We rent out camera heads, scanners and light arms. Crews change weekly, and the joints get rigged in a hurry and knocked about.
We need a hollow-shaft servo joint motor with its drive electronics inside, 1,000 a year.

1. At 24 V: 0.99 N m continuous up to 220 rpm, 2.42 N m peak, 410 rpm without load. It must hold 1 kg on a level 100 mm arm.
2. Supply 7.4 to 32 V; at most 46 W at rated load. Reversed supply wires must not damage it.
3. 330 N at the centre of the output face, in any direction.
4. No free play at the output. With the power off it turns freely by hand.
5. Endless rotation, with a clear bore of at least 18 mm for our cables.
6. At most 85 mm across, 42 mm long and 355 g.
7. Absolute position within the turn from switch-on, 19 bits.
8. Our aluminium frames hold the rear face by four M4 screws, square on a 69 mm circle, reaching 8 mm past the frame. Between the screws the face stays open.
9. Our loads have a 24 mm spigot, 2 mm long, and six M3 screws on a 40 mm circle, reaching 4 mm.
10. Our looms end in eight-way JST PH plugs (supply and RS485), our setup leads in four-way Molex PanelMate 1.25 plugs.
11. A status light, and a bus address that can be set without opening the joint, both on the rear face.
12. Dry indoor use with dust; grit over 1 mm stays out.
13. Our workshop must be able to change bearings and electronics with hand tools and a small press, without heat.

The maker should be a motion-component firm with board assembly, winding, machining, moulding, casting, presswork and coating in house or at regular suppliers.

# The design

**What the loads ask**

1. *Holding torque.* 1 kg × 9.81 × 0.1 m = 0.98 N m, so the arm uses nearly all of the continuous rating. Peak torque leaves 1.4 N m to accelerate it.
2. *Bearing load.* The worst case is 330 N across the output face, ahead of both bearings. The second is 330 N along the axis, either way, which must not open any play.

**Torque without gears, round a hole**

3. *Direct drive.* A small motor with planetary gears would reach the torque, but tooth clearance is free play, and knocks on the arm would go through the teeth. At 410 rpm and 2.42 N m a motor of this diameter can do without gears, so none hinder turning it by hand.
4. *Outer rotor.* An inner rotor puts yoke and slots outside the air gap. Even at the full 85 mm its gap radius would be about 33 mm, against 35.2 mm here in 76 mm. Torque goes with the square, so it gives 0.88 of the torque for the same stack, from a larger and heavier motor. Mass is the tightest limit, so it loses.
5. *Poles and teeth.* 28 magnets face 24 teeth. The smallest common multiple is 168, so cogging is fine-grained. The winding pattern repeats twice round, so its side pulls cancel.
6. *Winding.* Each tooth has 44 turns of 0.425 mm wire, eight coils to a phase. 352 turns × 44 mm in 0.142 mm² of copper give 1.91 ohm, or 3.8 ohm between lines. The torque constant is estimated at 0.48 N m/A, so rated torque takes 2.06 A. Copper loss is 1.5 × 2.06² × 1.91 = 12 W with the winding cold.
7. *Magnetic parts.* The stack is 43 sheets of 0.35 mm, 15.05 mm long and 70 mm across. Magnets 1.5 mm thick leave a 0.45 mm air gap. The steel ring behind them is 1.0 mm thick and works near saturation, at an estimated 2.0 T. A thicker ring would add mass at the largest radius.

**Bearings inside the stator**

8. *Place.* The bearing group is 18.4 mm long. Behind the stack it would start 14 mm further back and make the joint about 52 mm long, against 42. It therefore sits in a hub within the stator's bore.
9. *Size.* Two 6805-ZZ bearings, 25 × 37 × 7 mm, have centres 11.4 mm apart. The front centre is 10.7 mm behind the output face and carries 330 × 22.1 / 11.4 = 640 N. Static safety is 2,600 / 640 = 4. Life is (4,300 / 640)³ = 303 million turns, or 23,000 h at 220 rpm, before preload.
10. *Preload.* A spring would have to push with over 330 N to stop the rotor shifting. A threaded lock ring clamps the inner rings rigidly instead. 0.7 N m on M23 × 0.5 gives an estimated 130 to 260 N. A rigid pair lets go at about 2.8 times its preload, so at 364 N or more. The loaded bearing then sees up to 450 N of the 650 N (a quarter of its static rating) that it may take along the axis.
11. *Fits.* Outer rings are a light press in 36.97 mm seats. Inner rings slide on a 24.98 mm journal with medium-strength retaining adhesive, which a press breaks cold.

**Rotor and base**

12. *Rotor cap.* Flange and hollow shaft are one piece of aluminium 6061-T6 with a 20 mm bore. The flange is a 1 mm web with six ribs, thickened to 6.6 mm at the output threads.
13. *Rim joint.* The steel ring is bonded on the cap's spigot. Peak torque is 65 N at 37 mm radius, over about 580 mm²: 0.11 MPa.
14. *Base.* Hub, stator seat and board housing are one piece, so one chucking trues the stator seat to the bearings. The rear 26 sheets sit on the seat; the front 17 overhang it, which saves aluminium.
15. *Frame screws.* They pass the 3.5 mm cover and engage 4.5 mm of M4 thread in the base. 330 N × 37.5 mm over two screws 69 mm apart is 180 N. The cover's own M2 screws sit on a 69.5 mm circle, which leaves a wall of 1.2 mm outside their counterbores. On 71 mm it would be only 0.45 mm, and the counterbores would cut into the edge chamfer.

**Reading position off the axis**

16. A chip on the axis would block the bore, and an optical disc would suffer from dust. A magnetic ring with 32 pole pairs and a second track of 31 gives absolute position. 32 pairs make 5 bits, and the chip divides each pair into 14 more. With 2 mm poles the main track lies at radius 20.37 mm and the chip at 18.37 mm, 0.4 mm from the ring.

**Electronics, cables and openings**

17. *Board.* One ring-shaped board lies behind the motor. Six transistors press through a silicone pad on the aluminium cover. A buck-boost converter makes the gate drivers' 8 V; on a 7.4 V supply a step-down converter would fall at least 0.6 V short.
18. *Sockets.* The frame takes the rear, so both sockets look out of a flat on the side. Three 2 A pins a pole carry 6 A, against an estimated 3.3 A at peak torque near standstill.
19. *Protection.* A series transistor blocks reversed supply. Braking the arm from top speed returns ½ × 1 kg × (4.4 m/s)² = 9.7 J; above 34 V the controller shorts the phases and the winding absorbs it. A 1 kg counterweight equally far out doubles this to 19 J, which warms the 59 g of copper by less than 1 K. The fuse belongs in the supply.
20. *Wires.* No wire moves. Three phase leads and two thermistor leads pass a curved slot in the base and end in one latching plug, so the board comes out without soldering. The user's cables run through the bore.
21. *Dust.* The rotor runs 0.4 mm from the base, and a lip on the base reaches 0.8 mm under the ring. In the side port a sill leaves 0.6 mm under the main socket, where 1.7 mm would stay open without it. The port is 21.3 mm wide, which leaves 0.7 mm at each end of the socket; 22 mm would leave 1.05 mm. The setup socket also has 0.7 mm at each end.

**Making, at 1,000 a year**

- Base, cap, cover and lock ring: turned from bar, milled, anodised. Cast blanks would still need all the close fits cut.
- Rotor ring: turned from steel tube, electrocoated.
- Laminations: 43,000 a year justify a progressive die; bonding varnish joins the stack.
- Insulation: epoxy powder fused 0.2 mm thick, then the coils are wound in place.
- Driver board: four-layer FR4, 1.2 mm thick, etched, placed and reflowed.
- Thermal pad: die-cut. LED window: turned from opal acrylic.
- Bought: bearings, magnets, encoder ring, chips, connectors, switch, screws.

**Assembly**

1. Press both bearings into the base, against the land between them.
2. Wind and test the stator with its plug on. Pass the plug through the slot and bond the stator on its seat.
3. Bond the ring on the cap, then the magnets, north and south in turn.
4. Wet the inner rings with adhesive and guide the rotor in; the magnets pull hard.
5. Tighten the lock ring to 0.7 N m while the adhesive is wet. Glue on the encoder ring.
6. Screw down the board and latch the motor plug.
7. Fit window and pad in the cover; screw it on. Calibrate.

For new bearings, remove cover, board and lock ring, press the shaft out cold and draw the bearings.

**Check against the brief**

1. Torque: to be tested. Rated torque for good relies on the metal frame as heat sink; the controller cuts current at 80 °C on the board or 120 °C in the winding. No-load speed: to be tested. 45 turns a tooth would miss it narrowly, with about 408 rpm estimated; the 44 turns chosen give 408 × 45 / 44 = 417 rpm, for 2% more current. The estimate may err by more than that gain, so a first winding must be measured before the turns are settled.
2. Power: 23 W at the shaft, 12 W in cold copper and 1 W in electronics make 36 W. At 120 °C the copper takes 17 W, which makes 41 W of the 46 W, before iron loss and the weaker warm magnets; the input must be measured hot before release. Running at 7.4 V: to be tested, with the buck-boost converter holding the gate drivers' 8 V. Running at 32 V: to be tested, with the surge diode keeping braking peaks under 45 V for capacitors that bear 50 V. Reversed supply: to be tested.
3. 330 N: to be tested. The bearings hold it on estimate, with static safety 4 across the axis and 450 of 650 N along it; the preload and the base's 1.2 mm web are still to be proved.
4. Free play: none by estimate, preload to be tested. Free by hand: nothing locks it, but the drag of cogging and preloaded bearings isn't known yet and has to be measured on the first motor. There is no brake, so an arm drops when power goes. A brake would stop the free turning, so each arm needs an adjustable counterweight, which adds to its weight. It sits on the user's arm, so the model that follows doesn't have it; the joint's instructions must still be written to call for one on every arm.
5. Endless rotation: met. Bore: met, 20 mm.
6. Size: met, 76 × 37.5 mm. Mass: missed. Stator side 265 g and rotor side 124 g make about 390 g; the motor is the main cause, with 102 g of sheets, 59 g of copper, 27 g of magnets and a 36 g steel ring. Both bearings together weigh 42 g, so a lower load than 330 N could hardly save the missing 35 g. Would the buyer accept 390 g? If not, a lighter motor that still gives the torque has to be worked out. The model doesn't have one, and the question holds up its release.
7. Position: 19 bits by design, to be tested. The chip's track spacing and pins must be checked against its data sheet before ordering.
8. Frame: met. The four M4 threads stand square on a 69 mm circle and end 9.5 mm below the rear face, for screws that reach 8 mm.
9. Load: met, recess 2.5 mm deep and threads 4.5 mm.
10. Plugs: met, by an eight-way JST PH socket and a four-way Molex PanelMate 1.25 socket.
11. Address switch: met, its sliders lie 0.8 mm behind the rear face in an open window. Light: the cover has its window, but the LED isn't in the model yet and must be added to the board beneath. The switch has two poles, so it offers at most four addresses.
12. Grit: kept out by the drawn sizes. With the plugs in, the widest opening is 0.8 mm, beside the address switch; the side port leaves at most 0.7 mm open round the sockets, and the running gap is 0.4 mm. The tolerances of cover, board and switch must still be added up, as only 0.2 mm is left for them. Without its plug, the main socket is open through two key grooves 1 mm wide, so it needs a dust cap in storage.
13. Service: cold by design, to be tried on first units. A new board must be calibrated again, and so must the joint after new bearings, because the lock ring brings the encoder ring back at another angle.

design.py (build123d, millimetres) builds the pieces and their assembly, and ends with product, the parts list, where each made piece names the folder of its shop programs. Its other words: bodies: what moves as one, the first standing still; joins: how the copies of a body hold; joints: a tree, each at 0 in the pose drawn; cables: drawn only; order: each copy with the way it comes from, and how far; show: about six seconds of the product at work; stands: false if it is held, hung or bolted down; mounted: what a wall, door or bench holds; in_place: wound, tied or threaded where it sits; carries: the load of its use; yearly: how many are made in a year; spec: the ratings, loads, sizes and flows of such a product; drives: what moves each axis; tools: tool points with their payload; tolerances: datums, sizes and fits that matter, by piece.

FILE: design.py
"""Hollow-shaft direct-drive servo joint: outer-rotor motor, encoder and driver round an open bore.

Pieces are built along z, from the output face (z = 0) to the rear face; y is up.
"""
import math

from build123d import *


# Outside
BODY_D = 76
BORE_D = 20
CAP_RIM = 3.5
RING_LENGTH = 20.5
RUNNING_GAP = 0.4
BASE_LENGTH = 9.6
COVER_T = 3.5
FLAT_Y = -35.7  # the flat that the sockets look out of
EDGE = 0.5  # chamfer of both end faces
SEAM = 0.15  # chamfer on each side of a seam
LEAD_IN = 0.3
BODY_R, BORE_R = BODY_D / 2, BORE_D / 2
RING_END = CAP_RIM + RING_LENGTH
BASE_FRONT = RING_END + RUNNING_GAP
BASE_REAR = BASE_FRONT + BASE_LENGTH
LENGTH = BASE_REAR + COVER_T

# Rear face
MOUNT_PCD, MOUNT_ANGLE = 69, 45
MOUNT_HOLE_D, MOUNT_CHAMFER = 4.5, 0.4
MOUNT_THREAD, MOUNT_DEPTH = 4, 6  # M4 in the base
SCREW_PCD, SCREW_ANGLE = 69.5, 35.5  # leaves 1.2 of wall outside the counterbores
SCREW_D, SCREW_LENGTH, SCREW_HEAD_D, SCREW_HEAD_H, SCREW_KEY = 2, 5, 3.8, 2, 1.5  # ISO 4762 M2 x 5
SCREW_HOLE_D, SCREW_BORE_D, SCREW_BORE_DEPTH, SCREW_BORE_CHAMFER = 2.4, 4.1, 2.1, 0.15
SCREW_DEPTH = 4.5
LED_Y = 32
WINDOW_HEAD_D, WINDOW_HEAD_H, WINDOW_STEM_D, WINDOW_LENGTH = 4, 0.8, 3, 2.3
WINDOW_PLAY = 0.08  # room for adhesive
SWITCH_Y = -24.3
SWITCH_WINDOW, SWITCH_WINDOW_R, SWITCH_WINDOW_CHAMFER = (7, 5), 0.8, 0.2

# Tapped holes
PITCH = {2: 0.4, 3: 0.5, 4: 0.7}
DRILL_ANGLE = 140
DRILL_PAST = 2  # pitches of drilled hole under a thread

# Stator: 24 teeth, 44 turns of 0.425 wire on each, 3.8 ohm between lines
STATOR_D, STATOR_BORE, STATOR_FLAT = 70, 53, 26.1
SHEET_T, SHEETS = 0.35, 43
TEETH, TOOTH_W = 24, 3
YOKE_R, SHOE_R, SLOT_MOUTH, SLOT_FILLET = 28.2, 34, 2, 0.5
STACK_FRONT = 6.3
STACK = SHEET_T * SHEETS
STACK_REAR = STACK_FRONT + STACK
EPOXY_T, EPOXY_FROM, EPOXY_TO = 0.2, 27.5, 34.6
COIL_FROM, COIL_TO = 28.5, 33.4  # along the tooth
COIL_SIDE = (1.8, 2.4)
COIL_END = 2.1
COIL_REAR = STACK_REAR + EPOXY_T + COIL_END
WIRE_D = 0.45
TOOTH_ANGLE = 360 / TEETH
FIRST_COIL = 217.5  # coils count clockwise from here, wound AabBCcaABbcC twice round
PHASES = ((1, 6, 7, 12, 13, 18, 19, 0), (2, 3, 8, 9, 14, 15, 20, 21), (4, 5, 10, 11, 16, 17, 22, 23))
THERMISTOR_COIL, THERMISTOR_D, THERMISTOR_H = 3, 1.8, 2

# Rotor: 28 poles over a 0.45 air gap give 0.48 N m/A, and 417 rpm on 24 V without load
RING_BORE = 74
SPIGOT_D = RING_BORE - 0.04  # room for retaining adhesive: a press fit would yield hot and let go cold
SKIRT_BORE, SKIRT = 74.8, 2.2  # the ring is thinner beyond the magnets
POLES, MAGNET_W, MAGNET_T, MAGNET_LENGTH = 28, 5.6, 1.5, 15
GLUE = 0.05
MAGNET_SLOT = 5.8  # between the cap's fingers
SPIGOT_BORE_R = 36
CAP_WEB, RIB_TOP, RIB_W = 1, 3, 1.6
SPOKE_TOP, SPOKE_W, SPOKE_R = 6.6, 6, 23.5
CAP_HUB_R, CAP_POCKET_R, CAP_FILLET = 13.7, 35.8, 4.2
OUTPUT_PCD, OUTPUT_HOLES, OUTPUT_THREAD, OUTPUT_DEPTH = 40, 6, 3, 4.5
RECESS_D, RECESS_DEPTH = 24, 2.5  # H7, centres the load

# Bearings 6805-ZZ back to back, rigidly preloaded by the lock ring
# 0.7 N m on its thread gives 130 to 260 N, so that neither bearing lifts under 330 N either way; the loaded one then has 450 N of the 650 N that it may bear along the axis
BEARING_BORE, BEARING_D, BEARING_W, BEARING_EDGE = 25, 37, 7, 0.3
INNER_RING_D, OUTER_RING_BORE = 28.4, 33.6
BALL_D, BALLS, SHIELD_T = 3.5, 15, 0.2
FRONT_BEARING, REAR_BEARING = 7.2, 18.6
JOURNAL_D = BEARING_BORE - 0.02  # the inner rings always slide on; retaining adhesive of medium strength cures under the preload, and lets go cold under a press
BEARING_SEAT = BEARING_D - 0.03  # 37 P6: the outer rings are pressed in against the land
SHOULDER_D, LAND_D, HUB_D = 27, 35, 39.5
LOCK_FRONT = REAR_BEARING + BEARING_W  # the lock ring bears on the rear inner ring alone

# Shaft end and lock ring
JOURNAL_END = 28
LOCK_THREAD, LOCK_PITCH, LOCK_END = 23, 0.5, 32.2
RELIEF_D, RELIEF_W = 22.2, 1.3
TAIL_D, TAIL_END = 22, 36.3
LOCK_PILOT_D, LOCK_NOSE_D = BEARING_BORE, 28
LOCK_TAKE_UP = 0.7  # clear of the journal's end, for the bearings' widths and play
LOCK_PILOT = JOURNAL_END + LOCK_TAKE_UP - LOCK_FRONT
LOCK_FLANGE_D, LOCK_FLANGE_T = 38, 1
SPANNER_SLOTS, SPANNER_W, SPANNER_DEPTH = 4, 3, 1.2

# Encoder: the iC-MU200 reads a master track of 2 mm poles, and 4 further in a nonius track with one pair less
ENCODER_PAIRS, ENCODER_POLE, TRACKS_APART = 32, 2, 4
MASTER_R = ENCODER_PAIRS * ENCODER_POLE / math.pi
SENSOR_R, SENSOR_SIZE, SENSOR_H = MASTER_R - TRACKS_APART / 2, 7, 0.9  # QFN48, midway between the tracks
ENCODER_BORE, ENCODER_D, ENCODER_T, ENCODER_GAP = 28, 44.5, 1.2, 0.4
LOCK_HUB_D = ENCODER_BORE - 0.02  # room for adhesive

# Base
SEAT_D = STATOR_BORE - 0.04  # room for retaining adhesive
SEAT_FLAT = STATOR_FLAT - 0.05
SEATED_SHEETS = 26  # the front of the bonded stack overhangs its seat
SEAT_FRONT, SEAT_BORE, SEAT_SHOULDER_R = STACK_REAR - SEATED_SHEETS * SHEET_T - LEAD_IN, 50.6, 27.3
WELL_FLOOR = 23.9  # between hub and stator seat
DUST_LIP = (36, 37)
DUST_LIP_FRONT = 23.2
POCKET_FLOOR, POCKET_R, POCKET_FLAT_Y, POCKET_FILLET = 25.6, 36.8, -34.4, 2.2
LUG_R, LUG_ANGLES, LUG_FILLET = 31.3, (31, 51), 1.6
LEDGE_R, LEDGE_W, LEDGE_FILLET = 25.5, 5, 2.1  # the board lies on a ledge of each lug, which also stiffens the web
PORT_W, PORT_SILL = 21.3, 26.7  # every gap round the main socket stays under 1, against grit
LEAD_R, LEAD_D, SENSE_LEAD_D = 32.3, 0.9, 0.8  # AWG 26, which the plug's contacts take
LEAD_SLOT_W = 4.4  # one curved slot under all five leads passes the motor plug
LEAD_BEND, BIGHT_Y = 2.9, 6

# Cover, inside
COVER_PLATE, COVER_BOSS = 1.2, 1.5
COVER_POCKET_R = POCKET_R - 1
PILOT_D, PILOT_H = 2 * POCKET_R - 0.1, 0.8
PILOT_GAPS = ((27.5, 54.5), (125.5, 152.5), (207.5, 332.5))  # for the lugs, which clock the cover, and for the flat
TAIL_RECESS_D, TAIL_RECESS = 23, 0.4
SETUP_PORT_W = 11.6
LED_BOSS_W = 6

# Driver board
BOARD_REAR, BOARD_T = BASE_REAR, 1.2
BOARD_FRONT = BOARD_REAR - BOARD_T
BOARD_R, BOARD_BORE, BOARD_PLAY, BOARD_FILLET = 35, 23.5, 0.4, 1
BOARD_EDGE_Y = -35.4
BOARD_SCREW_R, BOARD_HOLE_D = 28.2, 2.2
NOTCH_X, NOTCH_W = -30.5, 16  # passes the motor plug and its leads
BRIDGE_X, BRIDGE_Y, FET_APART = (10.6, 0, -10.6), 25, 4.6
FET_SIZE, FET_H = 3.3, 0.8
PAD_SIZE, PAD_R, PAD_T = (30, 4), 1, 1.5
MAIN_SOCKET, MAIN_PINS, MAIN_PITCH = (19.9, 6, 5.5), 8, 2  # JST S8B-PH-SM4-TB
SETUP_SOCKET, SETUP_PINS, SETUP_PITCH = (10.2, 5.9, 1.9), 4, 1.25  # Molex PanelMate: friction holds the plug, and a straight pull frees it
SOCKET_MOUTH_Y = -34.8
MOTOR_SOCKET, MOTOR_PINS, MOTOR_PITCH = (16, 7, 2), 6, 2  # Molex Pico-Lock 2.0
MOTOR_MOUTH_X, PLUG_OUT, PLUG_IN, PLUG_SIZE = -28, 1.4, 5, (13, 1.4)
PHASE_PINS, SENSE_PINS = (-5, -1, 5), (1, 3)  # along y
SWITCH_BODY, SWITCH_PITCH = (5.4, 4.1, 2.5), 1.27
SLIDER, SLIDER_TRAVEL = (1.1, 0.9, 0.9), 1
ENCODER_REAR = BOARD_FRONT - SENSOR_H - ENCODER_GAP
ENCODER_FRONT = ENCODER_REAR - ENCODER_T

LOW = (Align.CENTER, Align.CENTER, Align.MIN)
HIGH = (Align.CENTER, Align.CENTER, Align.MAX)


def polar(radius, angle):
    return radius * math.cos(math.radians(angle)), radius * math.sin(math.radians(angle))


def four(radius, angle):
    """A point and its mirror images about both centre lines."""
    return [polar(radius, a) for a in (angle, 180 - angle, 180 + angle, -angle)]


def coil_angle(number):
    return FIRST_COIL - TOOTH_ANGLE * number


MOUNT_PLACES = four(MOUNT_PCD / 2, MOUNT_ANGLE)
SCREW_PLACES = four(SCREW_PCD / 2, SCREW_ANGLE)
BOARD_SCREW_PLACES = four(BOARD_SCREW_R, sum(LUG_ANGLES) / 2)
OUTPUT_PLACES = [polar(OUTPUT_PCD / 2, 360 / OUTPUT_HOLES * i) for i in range(OUTPUT_HOLES)]
LEAD_ANGLES = [coil_angle(phase[0]) for phase in PHASES]
LEAD_PLACES = [polar(LEAD_R, angle) for angle in LEAD_ANGLES]
THERMISTOR_PLACE = polar(LEAD_R, coil_angle(THERMISTOR_COIL))
FET_PLACES = [(x + side * FET_APART / 2, BRIDGE_Y) for x in BRIDGE_X for side in (1, -1)]  # high side, low side


def turned(outline):
    """The solid of an outline of (radius, z) points."""
    with BuildPart(mode=Mode.PRIVATE) as solid:
        with BuildSketch(Plane.XZ):
            Polygon(*outline, align=None)
        revolve(axis=Axis.Z)
    return solid.part


def drill_depth(thread, depth):
    """How deep the point of the tap drill goes."""
    return depth + DRILL_PAST * PITCH[thread] + (thread - PITCH[thread]) / 2 / math.tan(math.radians(DRILL_ANGLE / 2))


def tapped_hole(thread, depth, way=-1):
    """A blind tapped hole with a chamfered mouth, from z = 0 along way."""
    r, core, drilled = thread / 2, (thread - PITCH[thread]) / 2, depth + DRILL_PAST * PITCH[thread]
    outline = [(0, 0), (r + SEAM, 0), (r, SEAM), (r, depth), (core, depth), (core, drilled), (0, drill_depth(thread, depth))]
    return turned([(x, way * z) for x, z in outline])


def sector(inner, outer, first, last):
    """Part of a ring between two angles."""
    with BuildSketch(mode=Mode.PRIVATE) as part:
        with BuildLine():
            CenterArc((0, 0), inner, first, last - first)
            CenterArc((0, 0), outer, first, last - first)
            Line(polar(inner, first), polar(outer, first))
            Line(polar(inner, last), polar(outer, last))
        make_face()
    return part.sketch


def off_axis(point):
    return math.hypot(point.X, point.Y)


def room(radius, lug_r, flat_y, play=0, corner=POCKET_FILLET):
    """The round room behind the web, less four lugs and the wall at the flat."""
    more = math.degrees(play / lug_r)
    first, last = LUG_ANGLES[0] - more, LUG_ANGLES[1] + more
    with BuildSketch(mode=Mode.PRIVATE) as outline:
        Circle(radius)
        for a, b in ((first, last), (180 - last, 180 - first), (180 + first, 180 + last), (-last, -first)):
            add(sector(lug_r - play, BODY_R, a, b), mode=Mode.SUBTRACT)
        fillet([v for v in outline.vertices() if abs(off_axis(v) - lug_r + play) < 0.01], LUG_FILLET + play)
        fillet([v for v in outline.vertices() if abs(off_axis(v) - radius) < 0.01 and abs(v.Y) > 1], corner)
        with Locations((0, flat_y + play)):
            Rectangle(BODY_D, BODY_R, align=(Align.CENTER, Align.MAX), mode=Mode.SUBTRACT)
    return outline.sketch


# Rotor

def cap_pocket():
    """One of the six pockets between the ribs of the cap."""
    span = 360 / OUTPUT_HOLES
    with BuildSketch(mode=Mode.PRIVATE) as pocket:
        add(sector(CAP_HUB_R, CAP_POCKET_R, 0, span))
        with PolarLocations(0, 2, angular_range=2 * span):
            Rectangle(2 * BODY_R, RIB_W, mode=Mode.SUBTRACT)
            SlotCenterToCenter(OUTPUT_PCD, SPOKE_W, mode=Mode.SUBTRACT)
        fillet([v for v in pocket.vertices() if abs(off_axis(v) - OUTPUT_PCD / 2) > 0.5], CAP_FILLET)
    return pocket.sketch


def make_rotor_cap():
    """Output flange and hollow shaft in one piece."""
    spigot, journal, thread, tail = SPIGOT_D / 2, JOURNAL_D / 2, LOCK_THREAD / 2, TAIL_D / 2
    with BuildPart() as cap:
        add(turned([
            (RECESS_D / 2 + LEAD_IN, 0), (BODY_R - EDGE, 0), (BODY_R, EDGE), (BODY_R, CAP_RIM - SEAM), (BODY_R - SEAM, CAP_RIM),
            (spigot, CAP_RIM), (spigot, FRONT_BEARING - LEAD_IN), (spigot - LEAD_IN, FRONT_BEARING),
            (journal, FRONT_BEARING), (journal, JOURNAL_END - LEAD_IN), (journal - LEAD_IN, JOURNAL_END),
            (RELIEF_D / 2, JOURNAL_END), (RELIEF_D / 2, JOURNAL_END + RELIEF_W), (thread, JOURNAL_END + RELIEF_W),
            (thread, LOCK_END - (thread - tail)), (tail, LOCK_END), (tail, TAIL_END - SEAM), (tail - SEAM, TAIL_END),
            (BORE_R + LEAD_IN, TAIL_END), (BORE_R, TAIL_END - LEAD_IN), (BORE_R, RECESS_DEPTH + LEAD_IN), (BORE_R + LEAD_IN, RECESS_DEPTH),
            (RECESS_D / 2, RECESS_DEPTH), (RECESS_D / 2, LEAD_IN)]))
        for floor, inner in ((SPOKE_TOP, SHOULDER_D / 2), (RIB_TOP, SPOKE_R)):  # room for the hub and the coil ends
            with BuildSketch(Plane.XY.offset(floor)):
                Circle(SPIGOT_BORE_R)
                Circle(inner, mode=Mode.SUBTRACT)
            extrude(amount=FRONT_BEARING, mode=Mode.SUBTRACT)
        with BuildSketch(Plane.XY.offset(CAP_WEB)):  # pockets between the ribs
            with PolarLocations(0, OUTPUT_HOLES):
                add(cap_pocket())
        extrude(amount=FRONT_BEARING, mode=Mode.SUBTRACT)
        with PolarLocations(RING_BORE / 2, POLES):  # slots that space the magnets
            with Locations((0, 0, STACK_FRONT)):
                Box(4 * MAGNET_T, MAGNET_SLOT, MAGNET_LENGTH, align=LOW, mode=Mode.SUBTRACT)
        with Locations(*OUTPUT_PLACES):
            add(tapped_hole(OUTPUT_THREAD, OUTPUT_DEPTH, way=1), mode=Mode.SUBTRACT)
    return cap.part


def make_rotor_ring():
    """Steel back iron of the magnets."""
    bore, skirt = RING_BORE / 2, SKIRT_BORE / 2
    with BuildPart() as ring:
        add(turned([(bore + LEAD_IN, 0), (BODY_R, 0), (BODY_R, RING_LENGTH), (skirt, RING_LENGTH), (skirt, RING_LENGTH - SKIRT),
                    (bore, RING_LENGTH - SKIRT - (skirt - bore)), (bore, LEAD_IN)]))
        chamfer(ring.edges().filter_by(GeomType.CIRCLE).group_by(SortBy.RADIUS)[-1], SEAM)
    return ring.part


def make_rotor_magnet():
    outer = RING_BORE / 2 - GLUE
    with BuildPart() as magnet:
        with BuildSketch():
            Circle(outer)
            Circle(outer - MAGNET_T, mode=Mode.SUBTRACT)
            Rectangle(BODY_R, MAGNET_W, align=(Align.MIN, Align.CENTER), mode=Mode.INTERSECT)
        extrude(amount=MAGNET_LENGTH)
    return magnet.part


def make_lock_ring():
    """Preloads the bearings and carries the encoder ring; z = 0 is its nose."""
    seat, end = ENCODER_FRONT - LOCK_FRONT, LOCK_END - LOCK_FRONT
    pilot, thread, hub, flange = LOCK_PILOT_D / 2, LOCK_THREAD / 2, LOCK_HUB_D / 2, LOCK_FLANGE_D / 2
    with BuildPart() as ring:
        add(turned([
            (pilot + LEAD_IN, 0), (LOCK_NOSE_D / 2, 0), (LOCK_NOSE_D / 2, seat - LOCK_FLANGE_T), (flange - SEAM, seat - LOCK_FLANGE_T),
            (flange, seat - LOCK_FLANGE_T + SEAM), (flange, seat), (hub, seat), (hub, end - LEAD_IN), (hub - LEAD_IN, end),
            (thread, end), (thread, LOCK_PILOT), (pilot, LOCK_PILOT), (pilot, LEAD_IN)]))
        with Locations((0, 0, end)):  # for a tubular spanner, which reaches them with the encoder ring on
            with PolarLocations(hub, SPANNER_SLOTS):
                Box(2 * SPANNER_W, SPANNER_W, SPANNER_DEPTH, align=HIGH, mode=Mode.SUBTRACT)
    return ring.part


def washer(bore, outside, thickness):
    with BuildPart(mode=Mode.PRIVATE) as ring:
        with BuildSketch():
            Circle(outside / 2)
            Circle(bore / 2, mode=Mode.SUBTRACT)
        extrude(amount=thickness)
    return ring.part


def make_encoder_ring():
    with BuildPart() as ring:
        add(washer(ENCODER_BORE, ENCODER_D, ENCODER_T))
        chamfer(ring.edges().filter_by(GeomType.CIRCLE).group_by(SortBy.RADIUS)[0], SEAM)
    return ring.part


# Bearing 6805-ZZ

BALL_R = (BEARING_BORE + BEARING_D) / 4


def bearing_ring(bore, outside, shields=False):
    with BuildPart(mode=Mode.PRIVATE) as ring:
        with BuildSketch(Plane.XZ) as section:
            with Locations(((bore + outside) / 4, BEARING_W / 2)):
                Rectangle((outside - bore) / 2, BEARING_W)
            chamfer(section.vertices().group_by(Axis.X)[-1 if shields else 0], BEARING_EDGE)
            with Locations((BALL_R, BEARING_W / 2)):
                Circle(BALL_D / 2 + 0.02, mode=Mode.SUBTRACT)
            if shields:
                with Locations((bore / 2, 1.5 * SHIELD_T), (bore / 2, BEARING_W - 1.5 * SHIELD_T)):
                    Rectangle((bore - INNER_RING_D) / 2 - 0.1, SHIELD_T, align=(Align.MAX, Align.CENTER))
        revolve(axis=Axis.Z)
    return ring.part


def make_bearing_outer_ring():
    return bearing_ring(OUTER_RING_BORE, BEARING_D, shields=True)


def make_bearing_inner_ring():
    return bearing_ring(BEARING_BORE, INNER_RING_D)


def make_bearing_balls():
    with BuildPart() as balls:
        with Locations((0, 0, BEARING_W / 2)):
            add(washer(2 * BALL_R - 1.6, 2 * BALL_R + 1.6, 0.6))  # cage
            with PolarLocations(BALL_R, BALLS):
                Sphere(BALL_D / 2)
    return balls.part


# Stator

def slot(lining=0):
    """One winding slot along x, between two teeth."""
    with BuildSketch(mode=Mode.PRIVATE) as opening:
        add(sector(YOKE_R + lining, SHOE_R - lining, -TOOTH_ANGLE / 2, TOOTH_ANGLE / 2))
        for side in (1, -1):
            Rectangle(BODY_D, TOOTH_W + 2 * lining, rotation=side * TOOTH_ANGLE / 2, mode=Mode.SUBTRACT)
        fillet(opening.vertices(), SLOT_FILLET - lining)
        with Locations((STATOR_D / 2, 0)):
            Rectangle(3, SLOT_MOUTH - 2 * lining)
    return opening.sketch


def lamination_bore():
    with BuildSketch(mode=Mode.PRIVATE) as bore:
        Circle(STATOR_BORE / 2)
        with Locations((0, STATOR_FLAT)):
            Rectangle(STATOR_BORE, 1, align=(Align.CENTER, Align.MIN), mode=Mode.SUBTRACT)
    return bore.sketch


def make_stator_lamination():
    with BuildPart() as sheet:
        with BuildSketch():
            Circle(STATOR_D / 2)
            add(lamination_bore(), mode=Mode.SUBTRACT)
            with PolarLocations(0, TEETH):
                add(slot(), mode=Mode.SUBTRACT)
        extrude(amount=SHEET_T)
    return sheet.part


def make_slot_insulation():
    """Epoxy fused on the slots and end faces of the stack."""
    with BuildPart() as coat:
        for lining, mode in ((EPOXY_T, Mode.ADD), (0, Mode.SUBTRACT)):
            with BuildSketch(Plane.XY.offset(-lining)):
                Circle(EPOXY_TO + (0 if lining else 0.2))
                Circle(EPOXY_FROM - (0 if lining else 0.2), mode=Mode.SUBTRACT)
                with PolarLocations(0, TEETH):
                    add(slot(lining), mode=Mode.SUBTRACT)
            extrude(amount=STACK + 2 * lining, mode=mode)
    return coat.part


def make_stator_coil():
    """44 turns round a tooth that points along x; z = 0 is the middle of the stack."""
    wide, long = TOOTH_W + 2 * EPOXY_T, STACK + 2 * EPOXY_T
    with BuildPart() as coil:
        for x, side in zip((COIL_FROM, COIL_TO), COIL_SIDE):
            with BuildSketch(Plane.YZ.offset(x)):
                RectangleRounded(wide + 2 * side, long + 2 * COIL_END, COIL_END)
        loft(ruled=True)
        Box(BODY_D, wide, long, mode=Mode.SUBTRACT)
    return coil.part


def make_thermistor():
    with BuildPart() as bead:
        Cylinder(THERMISTOR_D / 2, THERMISTOR_H, align=LOW)
        fillet(bead.edges().sort_by(Axis.Z)[-1], 0.4)
    return bead.part


def board_room():
    """The room under the board, less the ledges that take its screws."""
    with BuildSketch(mode=Mode.PRIVATE) as outline:
        add(room(POCKET_R, LUG_R, -BODY_R))
        for x, y in BOARD_SCREW_PLACES:
            angle = math.degrees(math.atan2(y, x))
            with Locations(polar(LUG_R, angle)):
                SlotOverall(2 * (LUG_R - LEDGE_R), LEDGE_W, rotation=angle, mode=Mode.SUBTRACT)
        offset(amount=-LEDGE_FILLET)
        offset(amount=LEDGE_FILLET)
        with Locations((0, POCKET_FLAT_Y)):
            Rectangle(BODY_D, BODY_R, align=(Align.CENTER, Align.MAX), mode=Mode.SUBTRACT)
    return outline.sketch


def lead_slot(width=LEAD_SLOT_W):
    with BuildSketch(mode=Mode.PRIVATE) as opening:
        add(sector(LEAD_R - width / 2, LEAD_R + width / 2, min(LEAD_ANGLES), max(LEAD_ANGLES)))
        with Locations(polar(LEAD_R, min(LEAD_ANGLES)), polar(LEAD_R, max(LEAD_ANGLES))):
            Circle(width / 2)
    return opening.sketch


def make_base():
    """Bearing hub, stator seat and the board's housing in one piece."""
    seat, bearing, land, hub = SEAT_D / 2, BEARING_SEAT / 2, LAND_D / 2, HUB_D / 2
    with BuildPart() as base:
        add(turned([
            (bearing + LEAD_IN, FRONT_BEARING), (hub, FRONT_BEARING), (hub, WELL_FLOOR), (SEAT_BORE / 2, WELL_FLOOR),
            (SEAT_BORE / 2, SEAT_FRONT), (seat - LEAD_IN, SEAT_FRONT), (seat, SEAT_FRONT + LEAD_IN), (seat, STACK_REAR),
            (SEAT_SHOULDER_R, STACK_REAR), (SEAT_SHOULDER_R, BASE_FRONT), (DUST_LIP[0], BASE_FRONT), (DUST_LIP[0], DUST_LIP_FRONT),
            (DUST_LIP[1], DUST_LIP_FRONT), (DUST_LIP[1], BASE_FRONT), (BODY_R - SEAM, BASE_FRONT), (BODY_R, BASE_FRONT + SEAM),
            (BODY_R, BASE_REAR - SEAM), (BODY_R - SEAM, BASE_REAR), (bearing + LEAD_IN, BASE_REAR), (bearing + LEAD_IN, POCKET_FLOOR),
            (bearing, POCKET_FLOOR - LEAD_IN), (bearing, REAR_BEARING), (land, REAR_BEARING), (land, FRONT_BEARING + BEARING_W),
            (bearing, FRONT_BEARING + BEARING_W), (bearing, FRONT_BEARING + LEAD_IN)]))
        with Locations((0, SEAT_FLAT, STACK_REAR)):  # keys the stator
            Box(SEAT_D, 2, STACK_REAR, align=(Align.CENTER, Align.MIN, Align.MAX), mode=Mode.SUBTRACT)
        for floor, outline in ((POCKET_FLOOR, board_room()), (BOARD_FRONT, room(POCKET_R, LUG_R, POCKET_FLAT_Y))):
            with BuildSketch(Plane.XY.offset(floor)):
                add(outline)
            extrude(amount=BASE_LENGTH, mode=Mode.SUBTRACT)
        with BuildSketch(Plane.XY.offset(POCKET_FLOOR)):  # the flat
            with Locations((0, FLAT_Y)):
                Rectangle(BODY_D, 4, align=(Align.CENTER, Align.MAX))
        extrude(amount=BASE_LENGTH, mode=Mode.SUBTRACT)
        with BuildSketch(Plane.XY.offset(PORT_SILL)):  # the port of the sockets in it, over a sill
            with Locations((0, FLAT_Y)):
                Rectangle(PORT_W, 4)
        extrude(amount=BASE_LENGTH, mode=Mode.SUBTRACT)
        for places, top, thread, depth in ((MOUNT_PLACES, BASE_REAR, MOUNT_THREAD, MOUNT_DEPTH), (SCREW_PLACES, BASE_REAR, SCREW_D, SCREW_DEPTH),
                                           (BOARD_SCREW_PLACES, BOARD_FRONT, SCREW_D, SCREW_DEPTH)):
            with Locations(*[(x, y, top) for x, y in places]):
                add(tapped_hole(thread, depth), mode=Mode.SUBTRACT)
        with BuildSketch(Plane.XY.offset(POCKET_FLOOR)):
            add(lead_slot())
        extrude(amount=BASE_FRONT - POCKET_FLOOR, mode=Mode.SUBTRACT)
        chamfer(base.edges(Select.LAST).group_by(Axis.Z)[-1], SEAM)
    return base.part


# Cover

def cover_pocket():
    """The room over the board, less the boss that lies on the thermal pad and holds the LED window."""
    with BuildSketch(mode=Mode.PRIVATE) as pocket:
        add(room(COVER_POCKET_R, LUG_R, POCKET_FLAT_Y))
        with Locations((0, BRIDGE_Y)):
            RectangleRounded(*PAD_SIZE, PAD_R, mode=Mode.SUBTRACT)
            Rectangle(LED_BOSS_W, BODY_R, align=(Align.CENTER, Align.MIN), mode=Mode.SUBTRACT)
        fillet([v for v in pocket.vertices() if abs(abs(v.X) - LED_BOSS_W / 2) < 0.01], POCKET_FILLET)
    return pocket.sketch


def make_rear_cover():
    """z = 0 is the rear face; the cover lies below it."""
    pilot, lip = PILOT_D / 2, -COVER_T - PILOT_H
    with BuildPart() as cover:
        add(turned([
            (BORE_R + LEAD_IN, 0), (BODY_R - EDGE, 0), (BODY_R, -EDGE), (BODY_R, SEAM - COVER_T), (BODY_R - SEAM, -COVER_T),
            (pilot, -COVER_T), (pilot, lip + LEAD_IN), (pilot - LEAD_IN, lip), (TAIL_RECESS_D / 2, lip),
            (TAIL_RECESS_D / 2, TAIL_RECESS - COVER_PLATE), (BORE_R, TAIL_RECESS - COVER_PLATE), (BORE_R, -LEAD_IN)]))
        with BuildSketch(Plane.XY.offset(-COVER_T)):  # leaves three arcs of the lip that centres it in the base
            for first, last in PILOT_GAPS:
                add(sector(LEDGE_R, BODY_R + 1, first, last))
        extrude(amount=-PILOT_H, mode=Mode.SUBTRACT)
        with BuildSketch(Plane.XY.offset(-COVER_BOSS)):
            add(room(COVER_POCKET_R, LUG_R, POCKET_FLAT_Y))
        extrude(amount=-COVER_T, mode=Mode.SUBTRACT)
        with BuildSketch(Plane.XY.offset(-COVER_PLATE)):
            add(cover_pocket())
            with Locations((0, FLAT_Y)):
                Rectangle(SETUP_PORT_W, 4)
        extrude(amount=-COVER_T, mode=Mode.SUBTRACT)
        with Locations((0, FLAT_Y)):
            Box(BODY_D, 4, COVER_T, align=(Align.CENTER, Align.MAX, Align.MAX), mode=Mode.SUBTRACT)
        chamfer(cover.edges().filter_by(Axis.X).group_by(Axis.Z)[-1], LEAD_IN)
        with Locations(*MOUNT_PLACES):
            CounterSinkHole(MOUNT_HOLE_D / 2, MOUNT_HOLE_D / 2 + MOUNT_CHAMFER, COVER_T, 90)
        with Locations(*SCREW_PLACES):
            CounterBoreHole(SCREW_HOLE_D / 2, SCREW_BORE_D / 2, SCREW_BORE_DEPTH, COVER_T)
            CounterSinkHole(SCREW_BORE_D / 2, SCREW_BORE_D / 2 + SCREW_BORE_CHAMFER, SCREW_BORE_DEPTH, 90)
        with Locations((0, LED_Y)):
            CounterBoreHole(WINDOW_STEM_D / 2, WINDOW_HEAD_D / 2, WINDOW_HEAD_H, COVER_T)
            CounterSinkHole(WINDOW_HEAD_D / 2, WINDOW_HEAD_D / 2 + SCREW_BORE_CHAMFER, WINDOW_HEAD_H, 90)
        with BuildSketch():
            with Locations((0, SWITCH_Y)):
                RectangleRounded(*SWITCH_WINDOW, SWITCH_WINDOW_R)
        extrude(amount=-COVER_T, mode=Mode.SUBTRACT)
        chamfer(cover.edges(Select.LAST).group_by(Axis.Z)[-1], SWITCH_WINDOW_CHAMFER)
    return cover.part


def make_led_window():
    """A stepped light pipe; z = 0 is its face, flush with the cover."""
    head, stem = (WINDOW_HEAD_D - WINDOW_PLAY) / 2, (WINDOW_STEM_D - WINDOW_PLAY) / 2
    return turned([(0, 0), (head - SEAM, 0), (head, -SEAM), (head, -WINDOW_HEAD_H), (stem, -WINDOW_HEAD_H),
                   (stem, LEAD_IN - WINDOW_LENGTH), (stem - LEAD_IN, -WINDOW_LENGTH), (0, -WINDOW_LENGTH)])


def make_thermal_pad():
    """As cut; the cover squeezes it by a fifth."""
    with BuildPart() as pad:
        with BuildSketch():
            RectangleRounded(*PAD_SIZE, PAD_R)
        extrude(amount=PAD_T)
    return pad.part


def make_screw():
    """ISO 4762 M2 x 5."""
    with BuildPart() as screw:
        Cylinder(SCREW_HEAD_D / 2, SCREW_HEAD_H, align=LOW)
        chamfer(screw.edges().sort_by(Axis.Z)[-1], 0.2)
        Cylinder(SCREW_D / 2, SCREW_LENGTH, align=HIGH)
        chamfer(screw.edges().sort_by(Axis.Z)[0], 0.25)
        with BuildSketch(Plane.XY.offset(SCREW_HEAD_H)):
            RegularPolygon(SCREW_KEY / 2, 6, major_radius=False)
        extrude(amount=-1.1, mode=Mode.SUBTRACT)
    return screw.part


# Driver

def make_driver_board():
    with BuildPart() as board:
        with BuildSketch() as outline:
            add(room(BOARD_R, LUG_R, POCKET_FLAT_Y, BOARD_PLAY, BOARD_FILLET))
            with Locations((0, BOARD_EDGE_Y)):  # tongue under the sockets
                Rectangle(PORT_W - 2 * BOARD_PLAY, 4, align=(Align.CENTER, Align.MIN))
            with Locations((NOTCH_X, 0)):
                Rectangle(BODY_R, NOTCH_W, align=(Align.MAX, Align.CENTER), mode=Mode.SUBTRACT)
            fillet([v for v in outline.vertices() if abs(abs(v.Y) - NOTCH_W / 2) < 0.01], BOARD_FILLET)
            fillet([v for v in outline.vertices() if abs(abs(v.X) - PORT_W / 2 + BOARD_PLAY) < 0.01], 0.6)
            Circle(BOARD_BORE / 2, mode=Mode.SUBTRACT)
            with Locations(*BOARD_SCREW_PLACES):
                Circle(BOARD_HOLE_D / 2, mode=Mode.SUBTRACT)
        extrude(amount=BOARD_T)
    return board.part


def socket(size, pins, pitch, wall, pin):
    """A side-entry socket standing on z = 0, its mouth at y = 0 and facing -y, with two key grooves in its roof."""
    wide, deep, high = size
    with BuildPart(mode=Mode.PRIVATE) as body:
        Box(wide, deep, high, align=(Align.CENTER, Align.MIN, Align.MIN))
        with Locations((0, 0, high / 2)):
            Box((pins + 1) * pitch - wall, deep - 2 * wall, high - 2 * wall, align=(Align.CENTER, Align.MIN, Align.CENTER), mode=Mode.SUBTRACT)
            with GridLocations(pitch, 0, pins, 1):  # contacts
                with Locations((0, deep)):
                    Box(pin, deep - wall, pin, align=(Align.CENTER, Align.MAX, Align.CENTER))
            with GridLocations((pins - 1) * pitch, 0, 2, 1):
                Box(pitch / 2, deep / 2, high, align=(Align.CENTER, Align.MIN, Align.MIN), mode=Mode.SUBTRACT)
        with Locations((0, deep)):  # solder tails
            with GridLocations(pitch, 0, pins, 1):
                Box(pin, 0.9 * pitch, pin, align=(Align.CENTER, Align.MIN, Align.MIN))
    return body.part


def make_main_socket():
    return socket(MAIN_SOCKET, MAIN_PINS, MAIN_PITCH, 0.6, 0.5)


def make_setup_socket():
    return socket(SETUP_SOCKET, SETUP_PINS, SETUP_PITCH, 0.3, 0.25)


def motor_plug_body(play=0):
    """The plug's nose with its key and two latch barbs; y = 0 is the socket's mouth."""
    wide, high = PLUG_SIZE
    with BuildPart(mode=Mode.PRIVATE) as nose:
        with BuildSketch(Plane.XY.offset((MOTOR_SOCKET[2] - high) / 2)):
            Rectangle(wide + 2 * play, PLUG_IN, align=(Align.CENTER, Align.MIN))
            with Locations((wide / 2, 0)):
                Rectangle(0.6 + play, 1.5 + play, align=(Align.MIN, Align.MIN))
            for side in (1, -1):
                Polygon(*[(side * (wide / 2 + x), y) for x, y in ((0, 2.8 - play), (0.35 + play, 2.8 - play), (0, 4.2))][::side], align=None)
        extrude(amount=high + play)
    return nose.part


def make_motor_socket():
    wide, deep, high = MOTOR_SOCKET
    with BuildPart() as body:
        Box(wide, deep, high, align=(Align.CENTER, Align.MIN, Align.MIN))
        add(motor_plug_body(play=0.05), mode=Mode.SUBTRACT)
        with Locations((0, deep)):  # solder tails
            with GridLocations(MOTOR_PITCH, 0, MOTOR_PINS, 1):
                Box(0.6, 1, 0.2, align=(Align.CENTER, Align.MIN, Align.MIN))
    return body.part


def make_motor_plug():
    with BuildPart() as plug:
        add(motor_plug_body())
        with Locations((0, 0, MOTOR_SOCKET[2] / 2)):  # grip
            Box(PLUG_SIZE[0] + 2, PLUG_OUT, PLUG_SIZE[1] + 0.4, align=(Align.CENTER, Align.MAX, Align.CENTER))
    return plug.part


def make_dip_switch():
    """Two poles at half pitch."""
    with BuildPart() as body:
        Box(*SWITCH_BODY, align=LOW)
        with GridLocations(0, SWITCH_PITCH, 1, 2):
            Box(SWITCH_BODY[0] + 0.6, 0.4, 0.6, align=LOW)  # J leads
            with Locations((0, 0, SWITCH_BODY[2])):
                Box(SLIDER[0] + SLIDER_TRAVEL, SLIDER[1] + 0.1, SLIDER[2] - 0.2, align=HIGH, mode=Mode.SUBTRACT)
    return body.part


def make_dip_slider():
    with BuildPart() as slider:
        Box(*SLIDER, align=LOW)
        chamfer(slider.edges().group_by(Axis.Z)[-1], 0.1)
    return slider.part


def chip(size, height):
    with BuildPart(mode=Mode.PRIVATE) as package:
        Box(size, size, height, align=LOW)
    return package.part


def make_bridge_transistor():
    return chip(FET_SIZE, FET_H)


def make_encoder_sensor():
    return chip(SENSOR_SIZE, SENSOR_H)


JOINT = Plane(origin=(0, 0, BODY_R), x_dir=(0, 1, 0), z_dir=(1, 0, 0)).location


def at(x=0, y=0, z=0, turn=0):
    return JOINT * Location((x, y, z), (0, 0, turn))

if __name__ == "__main__":
    lamination, coil, magnet, screw = make_stator_lamination(), make_stator_coil(), make_rotor_magnet(), make_screw()
    outer_ring, inner_ring, balls = make_bearing_outer_ring(), make_bearing_inner_ring(), make_bearing_balls()
    transistor, slider = make_bridge_transistor(), make_dip_slider()
    slider_z = BOARD_REAR + SWITCH_BODY[2] - SLIDER[2] + 0.2
    assembly = Compound(children=[
        at() * make_base(),  # Base-1
        *[at(z=STACK_FRONT + i * SHEET_T) * lamination for i in range(SHEETS)],  # Stator lamination
        at(z=STACK_FRONT) * make_slot_insulation(),  # Slot insulation-1
        *[at(z=STACK_FRONT + STACK / 2, turn=coil_angle(i)) * coil for i in range(TEETH)],  # Stator coil
        at(*THERMISTOR_PLACE, COIL_REAR) * make_thermistor(),  # Thermistor-1
        *[at(z=z) * outer_ring for z in (FRONT_BEARING, REAR_BEARING)],  # Bearing outer ring
        *[at(z=z) * balls for z in (FRONT_BEARING, REAR_BEARING)],  # Bearing balls
        *[at(z=z) * inner_ring for z in (FRONT_BEARING, REAR_BEARING)],  # Bearing inner ring
        at() * make_rotor_cap(),  # Rotor cap-1
        at(z=CAP_RIM) * make_rotor_ring(),  # Rotor ring-1
        *[at(z=STACK_FRONT, turn=360 / POLES * i) * magnet for i in range(POLES)],  # Rotor magnet
        at(z=LOCK_FRONT) * make_lock_ring(),  # Lock ring-1
        at(z=ENCODER_FRONT) * make_encoder_ring(),  # Encoder ring-1
        at(z=BOARD_FRONT) * make_driver_board(),  # Driver board-1
        at(SENSOR_R, 0, BOARD_FRONT - SENSOR_H) * make_encoder_sensor(),  # Encoder sensor-1
        *[at(x, y, BOARD_REAR) * transistor for x, y in FET_PLACES],  # Bridge transistor
        at(0, SOCKET_MOUTH_Y, BOARD_FRONT) * Rot(0, 180, 0) * make_main_socket(),  # Supply and bus socket-1
        at(0, SOCKET_MOUTH_Y, BOARD_REAR) * make_setup_socket(),  # Setup socket-1
        at(MOTOR_MOUTH_X, 0, BOARD_REAR, -90) * make_motor_socket(),  # Motor socket-1
        at(MOTOR_MOUTH_X, 0, BOARD_REAR, -90) * make_motor_plug(),  # Motor plug-1
        at(0, SWITCH_Y, BOARD_REAR) * make_dip_switch(),  # DIP switch-1
        *[at(-SLIDER_TRAVEL / 2, SWITCH_Y + side * SWITCH_PITCH / 2, slider_z) * slider for side in (1, -1)],  # DIP slider
        *[at(x, y, BOARD_REAR) * screw for x, y in BOARD_SCREW_PLACES],  # Board screw, thread lock
        at(0, BRIDGE_Y, LENGTH - COVER_BOSS - PAD_T) * make_thermal_pad(),  # Thermal pad-1
        at(z=LENGTH) * make_rear_cover(),  # Rear cover-1
        at(0, LED_Y, LENGTH) * make_led_window(),  # LED window-1
        *[at(x, y, LENGTH - SCREW_BORE_DEPTH) * screw for x, y in SCREW_PLACES],  # Cover screw, thread lock
    ])


def place(x, y, z):
    return list(at(x, y, z).position)


def way(x, y, z):
    return [z, x, y]


def copies(piece, count):
    return [f"{piece}-{i + 1}" for i in range(count)]


def motor_lead(d, finish, start, z, pin):
    """From the winding through the web's slot, round a bight that lets the plug be drawn back, and through the board's notch into the plug."""
    (x, y), r = start, LEAD_BEND
    plug_x, plug_z = MOTOR_MOUTH_X - PLUG_OUT, BOARD_REAR + MOTOR_SOCKET[2] / 2
    out, level = y, plug_z - 2 * r
    if abs(y) < BIGHT_Y:  # the inner leads' bights lie one in another, under those of the outer two
        out, level = math.copysign(2 * BIGHT_Y, y) - pin, level - 2 * LEAD_D
    return {"d": d, "finish": finish, "through": [
        ["stator", place(x, y, z), way(0, out - y, 2 * r)],
        ["stator", place(x + r, out, level), way(1, 0, 0)],
        ["stator", place(x + r + abs(out - pin) / 2, (out + pin) / 2, level), way(0, pin - out, 0)],
        ["stator", place(plug_x, pin, plug_z - 2 * r), way(-1, 0, 0)],
        ["stator", place(plug_x - r, pin, plug_z - r), way(0, 0, 1)],
        ["stator", place(plug_x, pin, plug_z), way(1, 0, 0)]]}


def crossover(first, last, level):
    """The magnet wire from one coil to the next of its phase, along the front of the yoke."""
    z, radius = STACK_FRONT - EPOXY_T - (level + 0.7) * 1.2 * WIRE_D, EPOXY_FROM
    start, span = coil_angle(first), (last - first) % TEETH * TOOTH_ANGLE
    points = [["stator", place(*polar(COIL_FROM, start), z), way(*polar(1, start - 135), 0)]]
    for i in range(round(span / TOOTH_ANGLE)):
        a = start - (i + 0.5) * TOOTH_ANGLE
        points.append(["stator", place(*polar(radius, a), z), way(*polar(1, a - 90), 0)])
    points.append(["stator", place(*polar(COIL_FROM, start - span), z), way(*polar(1, start - span - 45), 0)])
    return {"d": WIRE_D, "finish": "copper", "through": points}


def thread(male, d, pitch, start, end):
    return {"male": male, "d": d, "pitch": pitch, "from": list(start), "to": list(end)}


ANODISED = "#3b3b3d anodised aluminium"
BEARING = "thin section ball bearing 6805-ZZ C3 25 x 37 x 7, radial, 2.6 kN"  # static; 4.3 kN dynamic
DIP_SWITCH = "DIP switch DSHP02, 2 poles, 1.27 pitch, 24 V 25 mA"
FORWARD, REARWARD = way(0, 0, -1), way(0, 0, 1)
LAMINATIONS, COILS, MAGNETS = copies("Stator lamination", SHEETS), copies("Stator coil", TEETH), copies("Rotor magnet", POLES)
TRANSISTORS, SLIDERS = copies("Bridge transistor", len(FET_PLACES)), copies("DIP slider", 2)
SOLDERED = ["Encoder sensor-1", "Supply and bus socket-1", "Setup socket-1", "Motor socket-1", "DIP switch-1", *TRANSISTORS]

product = {
    "name": "Hollow-shaft direct-drive servo robot joint",
    "yearly": 1000,
    "pieces": {
        "Base": {"folder": "base", "material": "aluminium 6061-T6", "finish": ANODISED},
        "Rotor cap": {"folder": "rotor_cap", "material": "aluminium 6061-T6", "finish": ANODISED,
                      "threads": [thread(True, LOCK_THREAD, LOCK_PITCH, (0, 0, JOURNAL_END + RELIEF_W), (0, 0, LOCK_END))]},
        "Rotor ring": {"folder": "rotor_ring", "material": "mild steel S235", "finish": "#353537 paint"},
        "Rear cover": {"folder": "rear_cover", "material": "aluminium 6061-T6", "finish": ANODISED},
        "Lock ring": {"folder": "lock_ring", "material": "aluminium 6061-T6", "finish": ANODISED,
                      "threads": [thread(False, LOCK_THREAD, LOCK_PITCH, (0, 0, LOCK_PILOT), (0, 0, LOCK_END - LOCK_FRONT))]},
        "Stator lamination": {"folder": "stator_lamination", "material": "electrical steel M270-35A", "finish": "grey steel"},
        "LED window": {"folder": "led_window", "material": "acrylic", "finish": "#b4b4b4 plastic"},
        "Thermal pad": {"folder": "thermal_pad", "material": "silicone", "finish": "#7f9fc0 rubber"},
        "Driver board": {"folder": "driver_board", "material": "FR4", "finish": "black"},
        "Slot insulation": {"bought": "epoxy resin insulating powder, class F, fused 0.2 thick", "material": "epoxy resin", "finish": "#6f9a4c plastic", "grams": 2.5},
        "Stator coil": {"bought": "motor winding of enamelled copper magnet wire 0.425, 44 turns, 0.24 ohm, 2.06 A", "material": "copper", "finish": "copper", "grams": 2.47},
        "Rotor magnet": {"bought": "neodymium arc magnet N42SH 15 x 5.6 x 1.5, nickel plated", "material": "neodymium", "finish": "nickel", "grams": 0.95},
        "Thermistor": {"bought": "NTC thermistor 10k, bead 1.8, with leads", "material": "glass", "finish": "black plastic", "grams": 0.02},
        "Bearing outer ring": {"bought": BEARING, "material": "bearing steel", "finish": "ground steel", "grams": 10.5},
        "Bearing inner ring": {"bought": BEARING, "material": "bearing steel", "finish": "ground steel", "grams": 7},
        "Bearing balls": {"bought": BEARING, "material": "bearing steel", "finish": "ground steel", "grams": 3.5},
        "Encoder ring": {"bought": "magnetic absolute encoder ring 28 H7 x 44.5 x 1.2, nonius, 32 pole pairs of 2 mm poles, tracks on 40.74 and 32.74, 19 bit", "material": "bonded ferrite on steel", "finish": "#4a3f38 rubber", "grams": 5.3},
        "Encoder sensor": {"bought": "magnetic absolute encoder chip iC-MU200, QFN48, 5 V, 19 bit", "material": "epoxy", "finish": "black plastic", "grams": 0.13},
        "Bridge transistor": {"bought": "N-channel MOSFET CSD18543Q3A, 60 V 35 A", "material": "epoxy", "finish": "black plastic", "grams": 0.03},
        "Supply and bus socket": {"bought": "socket JST PH S8B-PH-SM4-TB, 8 pins, 2 A a pin", "material": "PA6", "finish": "#e8e2d0 plastic", "grams": 0.9},
        "Setup socket": {"bought": "friction-lock socket Molex PanelMate 1.25 53780-0470, 4 pins, 1 A", "material": "PA6", "finish": "black plastic", "grams": 0.15},
        "Motor socket": {"bought": "socket Molex Pico-Lock 2.0 205338-0006, 6 pins, 5 A", "material": "PA6", "finish": "black plastic", "grams": 0.3},
        "Motor plug": {"bought": "keyed latching plug Molex Pico-Lock 2.0, 6 pins, 5 A", "material": "PA6", "finish": "#e8e2d0 plastic", "grams": 0.2},
        "DIP switch": {"bought": DIP_SWITCH, "material": "PA6", "finish": "#94703c plastic", "grams": 0.1},
        "DIP slider": {"bought": DIP_SWITCH, "material": "PA6", "finish": "#d2a238 plastic", "grams": 0.01},
        "Board screw, thread lock": {"bought": "ISO4762 M2x5", "finish": "blackened steel"},
        "Cover screw, thread lock": {"bought": "ISO4762 M2x5", "finish": "blackened steel"},
    },
    "bodies": {
        "stator": ["Base-1"],
        "rotor": ["Rotor cap-1", "Rotor ring-1", *MAGNETS, *copies("Bearing inner ring", 2), "Lock ring-1", "Encoder ring-1"],
    },
    "joins": [
        *[[sheet, "Base-1", "glue"] for sheet in LAMINATIONS[-SEATED_SHEETS:]],
        *[[a, b, "glue"] for a, b in zip(LAMINATIONS, LAMINATIONS[1:])],
        *[["Slot insulation-1", sheet, "glue"] for sheet in (LAMINATIONS[0], LAMINATIONS[-1])],  # fused to every sheet
        *[[coil, "Slot insulation-1", "glue"] for coil in COILS],  # wound tight and varnished
        ["Thermistor-1", COILS[THERMISTOR_COIL], "glue"],
        *[[ring, "Base-1", "press"] for ring in copies("Bearing outer ring", 2)],
        *[[ring, "Rotor cap-1", "glue"] for ring in copies("Bearing inner ring", 2)],
        ["Rotor ring-1", "Rotor cap-1", "glue"],
        ["Lock ring-1", "Rotor cap-1", "glue"],  # thread lock of medium strength, which a spanner undoes
        *[[magnet, "Rotor ring-1", "glue"] for magnet in MAGNETS],  # north and south in turn
        ["Encoder ring-1", "Lock ring-1", "glue"],
        *[[part, "Driver board-1", "solder"] for part in SOLDERED],
        ["Motor plug-1", "Motor socket-1", "snap"],
        ["Thermal pad-1", "Rear cover-1", "glue"],  # by its adhesive face
        ["LED window-1", "Rear cover-1", "glue"],
    ],
    # The placed faces set the running gap, the encoder's gap and the room at the shaft's tail
    # The lock ring's two fits keep the encoder ring within 0.06 of the axis; calibration maps the error that is left
    "tolerances": {
        "Rotor cap": {"general": "ISO 2768-mK", "datums": [[SHOULDER_D / 2 - 0.3, 0, FRONT_BEARING], [JOURNAL_D / 2, 0, REAR_BEARING]], "features": [
            {"at": [JOURNAL_D / 2, 0, REAR_BEARING], "size": "js6", "ra": 0.8},
            {"at": [SPIGOT_D / 2, 0, CAP_RIM + 1], "size": "js7", "position": 0.04},
            {"at": [RECESS_D / 2, 0, RECESS_DEPTH / 2], "size": "H7", "position": 0.04},
            *[{"at": [r, 0, z], "place": 0.05} for r, z in ((BODY_R - 0.5, CAP_RIM), ((LOCK_THREAD + JOURNAL_D) / 4, JOURNAL_END), (BORE_R + 0.5, TAIL_END))]]},
        "Rotor ring": {"general": "ISO 2768-mK", "datums": [[BODY_R - 0.4, 0, 0]], "features": [
            {"at": [RING_BORE / 2, 0, RING_LENGTH / 2], "size": "H7"}, {"at": [BODY_R - 0.4, 0, RING_LENGTH], "place": 0.05}]},
        "Lock ring": {"general": "ISO 2768-mK", "datums": [[LOCK_NOSE_D / 2 - 0.5, 0, 0], [LOCK_PILOT_D / 2, 0, LOCK_PILOT / 2]], "features": [
            {"at": [LOCK_PILOT_D / 2, 0, LOCK_PILOT / 2], "size": "H6"},
            {"at": [*polar(LOCK_HUB_D / 2, 45), ENCODER_FRONT + ENCODER_T / 2 - LOCK_FRONT], "size": "h6", "position": 0.02},
            {"at": [(LOCK_HUB_D + LOCK_FLANGE_D) / 4, 0, ENCODER_FRONT - LOCK_FRONT], "place": 0.03}]},
        "Base": {"general": "ISO 2768-mK", "datums": [[(LAND_D + BEARING_D) / 4, 0, FRONT_BEARING + BEARING_W], [BEARING_SEAT / 2, 0, FRONT_BEARING + 2]], "features": [
            *[{"at": [BEARING_SEAT / 2, 0, z + BEARING_W / 2], "size": "JS6", "position": 0.025, "ra": 0.8} for z in (FRONT_BEARING, REAR_BEARING)],
            {"at": [(LAND_D + BEARING_D) / 4, 0, REAR_BEARING], "place": 0.03},
            {"at": [SEAT_D / 2, 0, (SEAT_FRONT + STACK_REAR) / 2], "size": "h7", "position": 0.04},
            {"at": [0, POCKET_R, BASE_REAR - PILOT_H / 2], "size": "H9", "position": 0.1},
            *[{"at": [*polar(r, sum(LUG_ANGLES) / 2), z], "place": 0.05} for r, z in ((LEDGE_R + 1, BOARD_FRONT), (BODY_R - 0.5, BASE_FRONT), (BODY_R - 0.5, BASE_REAR))]]},
        "Rear cover": {"general": "ISO 2768-mK", "datums": [[0, BODY_R - 0.5, -COVER_T], [0, PILOT_D / 2, -COVER_T - LEAD_IN]], "features": [
            {"at": [0, PILOT_D / 2, -COVER_T - LEAD_IN], "size": "h9"},
            *[{"at": [0, y, -depth], "place": 0.05} for y, depth in ((BORE_R + 0.5, COVER_PLATE - TAIL_RECESS), (BRIDGE_Y, COVER_BOSS))]]},
        "LED window": {"general": "ISO 2768-mK", "features": [
            {"at": [(d - WINDOW_PLAY) / 2, 0, -z], "size": "h11"} for d, z in ((WINDOW_HEAD_D, WINDOW_HEAD_H / 2), (WINDOW_STEM_D, 2 * WINDOW_HEAD_H))]},
    },
    "joints": [{"name": "output", "type": "hinge", "on": "stator", "moves": "rotor", "at": place(0, 0, 0), "axis": FORWARD}],
    "drives": [{"joint": "output", "by": ["Stator lamination-1", "Rotor ring-1"], "rated": 0.99, "peak": 2.42, "speed": 410 * 6, "brake": False}],
    "tools": [{"on": "Rotor cap-1", "at": place(0, 0, 0), "payload_kg": 1}],  # what rated torque holds on a level arm of 100; peak torque leaves 1.4 N m to speed it up
    # Rails: VM, 24 V (7.4 to 32) from the supply and bus socket, three pins of 2 A a pole; 1.5 A at rated load, 3.3 A at peak torque, through a reverse-polarity transistor.
    #   8 V 0.11 A from a buck-boost converter, for the gate drivers; 5 V 0.13 A from that by a step-down converter, for encoder, setup socket and the 3.3 V rail; 3.3 V 0.08 A for controller, amplifiers and RS485.
    # Motor: three half bridges (60 V, 35 A), motor socket (5 A) and three phase leads, 2 A at rated and 5 A at peak torque; crossovers join eight coils a phase, and the last ones in a star.
    # Thermistor: two leads through the same plug to the controller's converter. Encoder: its sensor is on the board, on SPI, and loads its mode, pole count and calibration from an EEPROM beside it.
    # There is no brake, fan or stop button: the host stops the joint over RS485 or cuts VM. No cable moves.
    # The supply has the fuse. When braking lifts VM over 34 V, the controller shorts the phases through the low transistors, and the winding takes the energy (9.7 J from the payload at top speed).
    #   The surge diode holds VM under 45 V at peak current meanwhile; the capacitors bear 50 V.
    # Rated torque for good needs the user's metal frame as a heat sink; the controller lowers the current when its own sensor reads 80 C, or the winding's 120 C.
    "cables": [
        *[motor_lead(LEAD_D, colour, start, COIL_REAR, pin) for colour, start, pin in zip(("red plastic", "yellow plastic", "blue plastic"), LEAD_PLACES, PHASE_PINS)],
        *[motor_lead(SENSE_LEAD_D, "white plastic", (THERMISTOR_PLACE[0] + side * 0.45, THERMISTOR_PLACE[1]), COIL_REAR + THERMISTOR_H, pin) for side, pin in zip((-1, 1), SENSE_PINS)],
        *[crossover(a, b, level) for level, phase in enumerate(PHASES) for a, b in zip(phase, phase[1:])],
        crossover(PHASES[1][-1], PHASES[2][-1], 1), crossover(PHASES[2][-1], PHASES[0][-1], 2),
    ],
    "order": [
        {"put": ["Base-1"]},
        {"put": ["Bearing outer ring-1", "Bearing balls-1", "Bearing inner ring-1"], "from": FORWARD, "travel": 12},
        {"put": ["Bearing outer ring-2", "Bearing balls-2", "Bearing inner ring-2"], "from": REARWARD, "travel": 18},
        {"group": "wound stator", "steps": [
            {"put": [LAMINATIONS[0]]},
            *[{"put": [sheet], "from": REARWARD, "travel": 5} for sheet in LAMINATIONS[1:]],
            {"put": ["Slot insulation-1"], "in_place": "poured"},  # sprayed on as powder and fused
            {"put": COILS, "in_place": "wound"},
            {"put": ["Thermistor-1"], "from": REARWARD, "travel": 5}]},
        {"put": ["@wound stator"], "from": FORWARD, "travel": 25},  # tested, with its leads laced together and their plug on, which goes ahead through the web's slot
        {"group": "rotor", "steps": [
            {"put": ["Rotor cap-1"]},
            {"put": ["Rotor ring-1"], "from": REARWARD, "travel": 35},
            {"put": MAGNETS, "from": REARWARD, "travel": 32}]},
        {"put": ["@rotor"], "from": FORWARD, "travel": 40},
        {"put": ["Lock ring-1"], "from": REARWARD, "travel": 15},  # to 0.7 N m, while the adhesive in the inner rings is still wet
        {"put": ["Encoder ring-1"], "from": REARWARD, "travel": 12},
        {"group": "driver", "steps": [
            {"put": ["Driver board-1"]},
            {"put": ["Encoder sensor-1", "Supply and bus socket-1"], "from": FORWARD, "travel": 8},
            {"put": ["Setup socket-1", "Motor socket-1", *TRANSISTORS], "from": REARWARD, "travel": 8},
            {"put": ["DIP switch-1", *SLIDERS], "from": REARWARD, "travel": 8}]},
        {"put": ["@driver"], "from": REARWARD, "travel": 15},
        {"put": copies("Board screw, thread lock", 4), "from": REARWARD, "travel": 12},
        {"put": ["Motor plug-1"], "path": [way(-PLUG_IN - 0.2, 0, 0), way(0, 0, 8)]},
        {"group": "cover", "steps": [
            {"put": ["Rear cover-1"]},
            {"put": ["LED window-1"], "from": REARWARD, "travel": 6},
            {"put": ["Thermal pad-1"], "from": FORWARD, "travel": 6}]},
        {"put": ["@cover"], "from": REARWARD, "travel": 10},
        {"put": copies("Cover screw, thread lock", 4), "from": REARWARD, "travel": 10},
    ],
    "show": [{"light": True, "seconds": 0.5}, {"move": {"output": 90}, "seconds": 1}, {"move": {"output": -90}, "seconds": 1.5},
             {"move": {"output": 720}, "seconds": 3, "steady": True}],
    "stands": False,
    "mounted": ["Base-1", "Rear cover-1"],  # by the user's four M4 screws, through the cover into the base
    "carries": [{"on": ["Rotor cap-1"], "newtons": 330}],
    "spec": {"grams": 355, "size": [LENGTH, BODY_D, BODY_D], "volts": 24, "watts": 46,
             "loads": [*[{"on": "Rotor cap-1", "newtons": 330, "way": along, "at": place(0, 0, 0)} for along in (REARWARD, FORWARD)],
                       {"joint": "output", "newton_metres": 2.42}]},
}
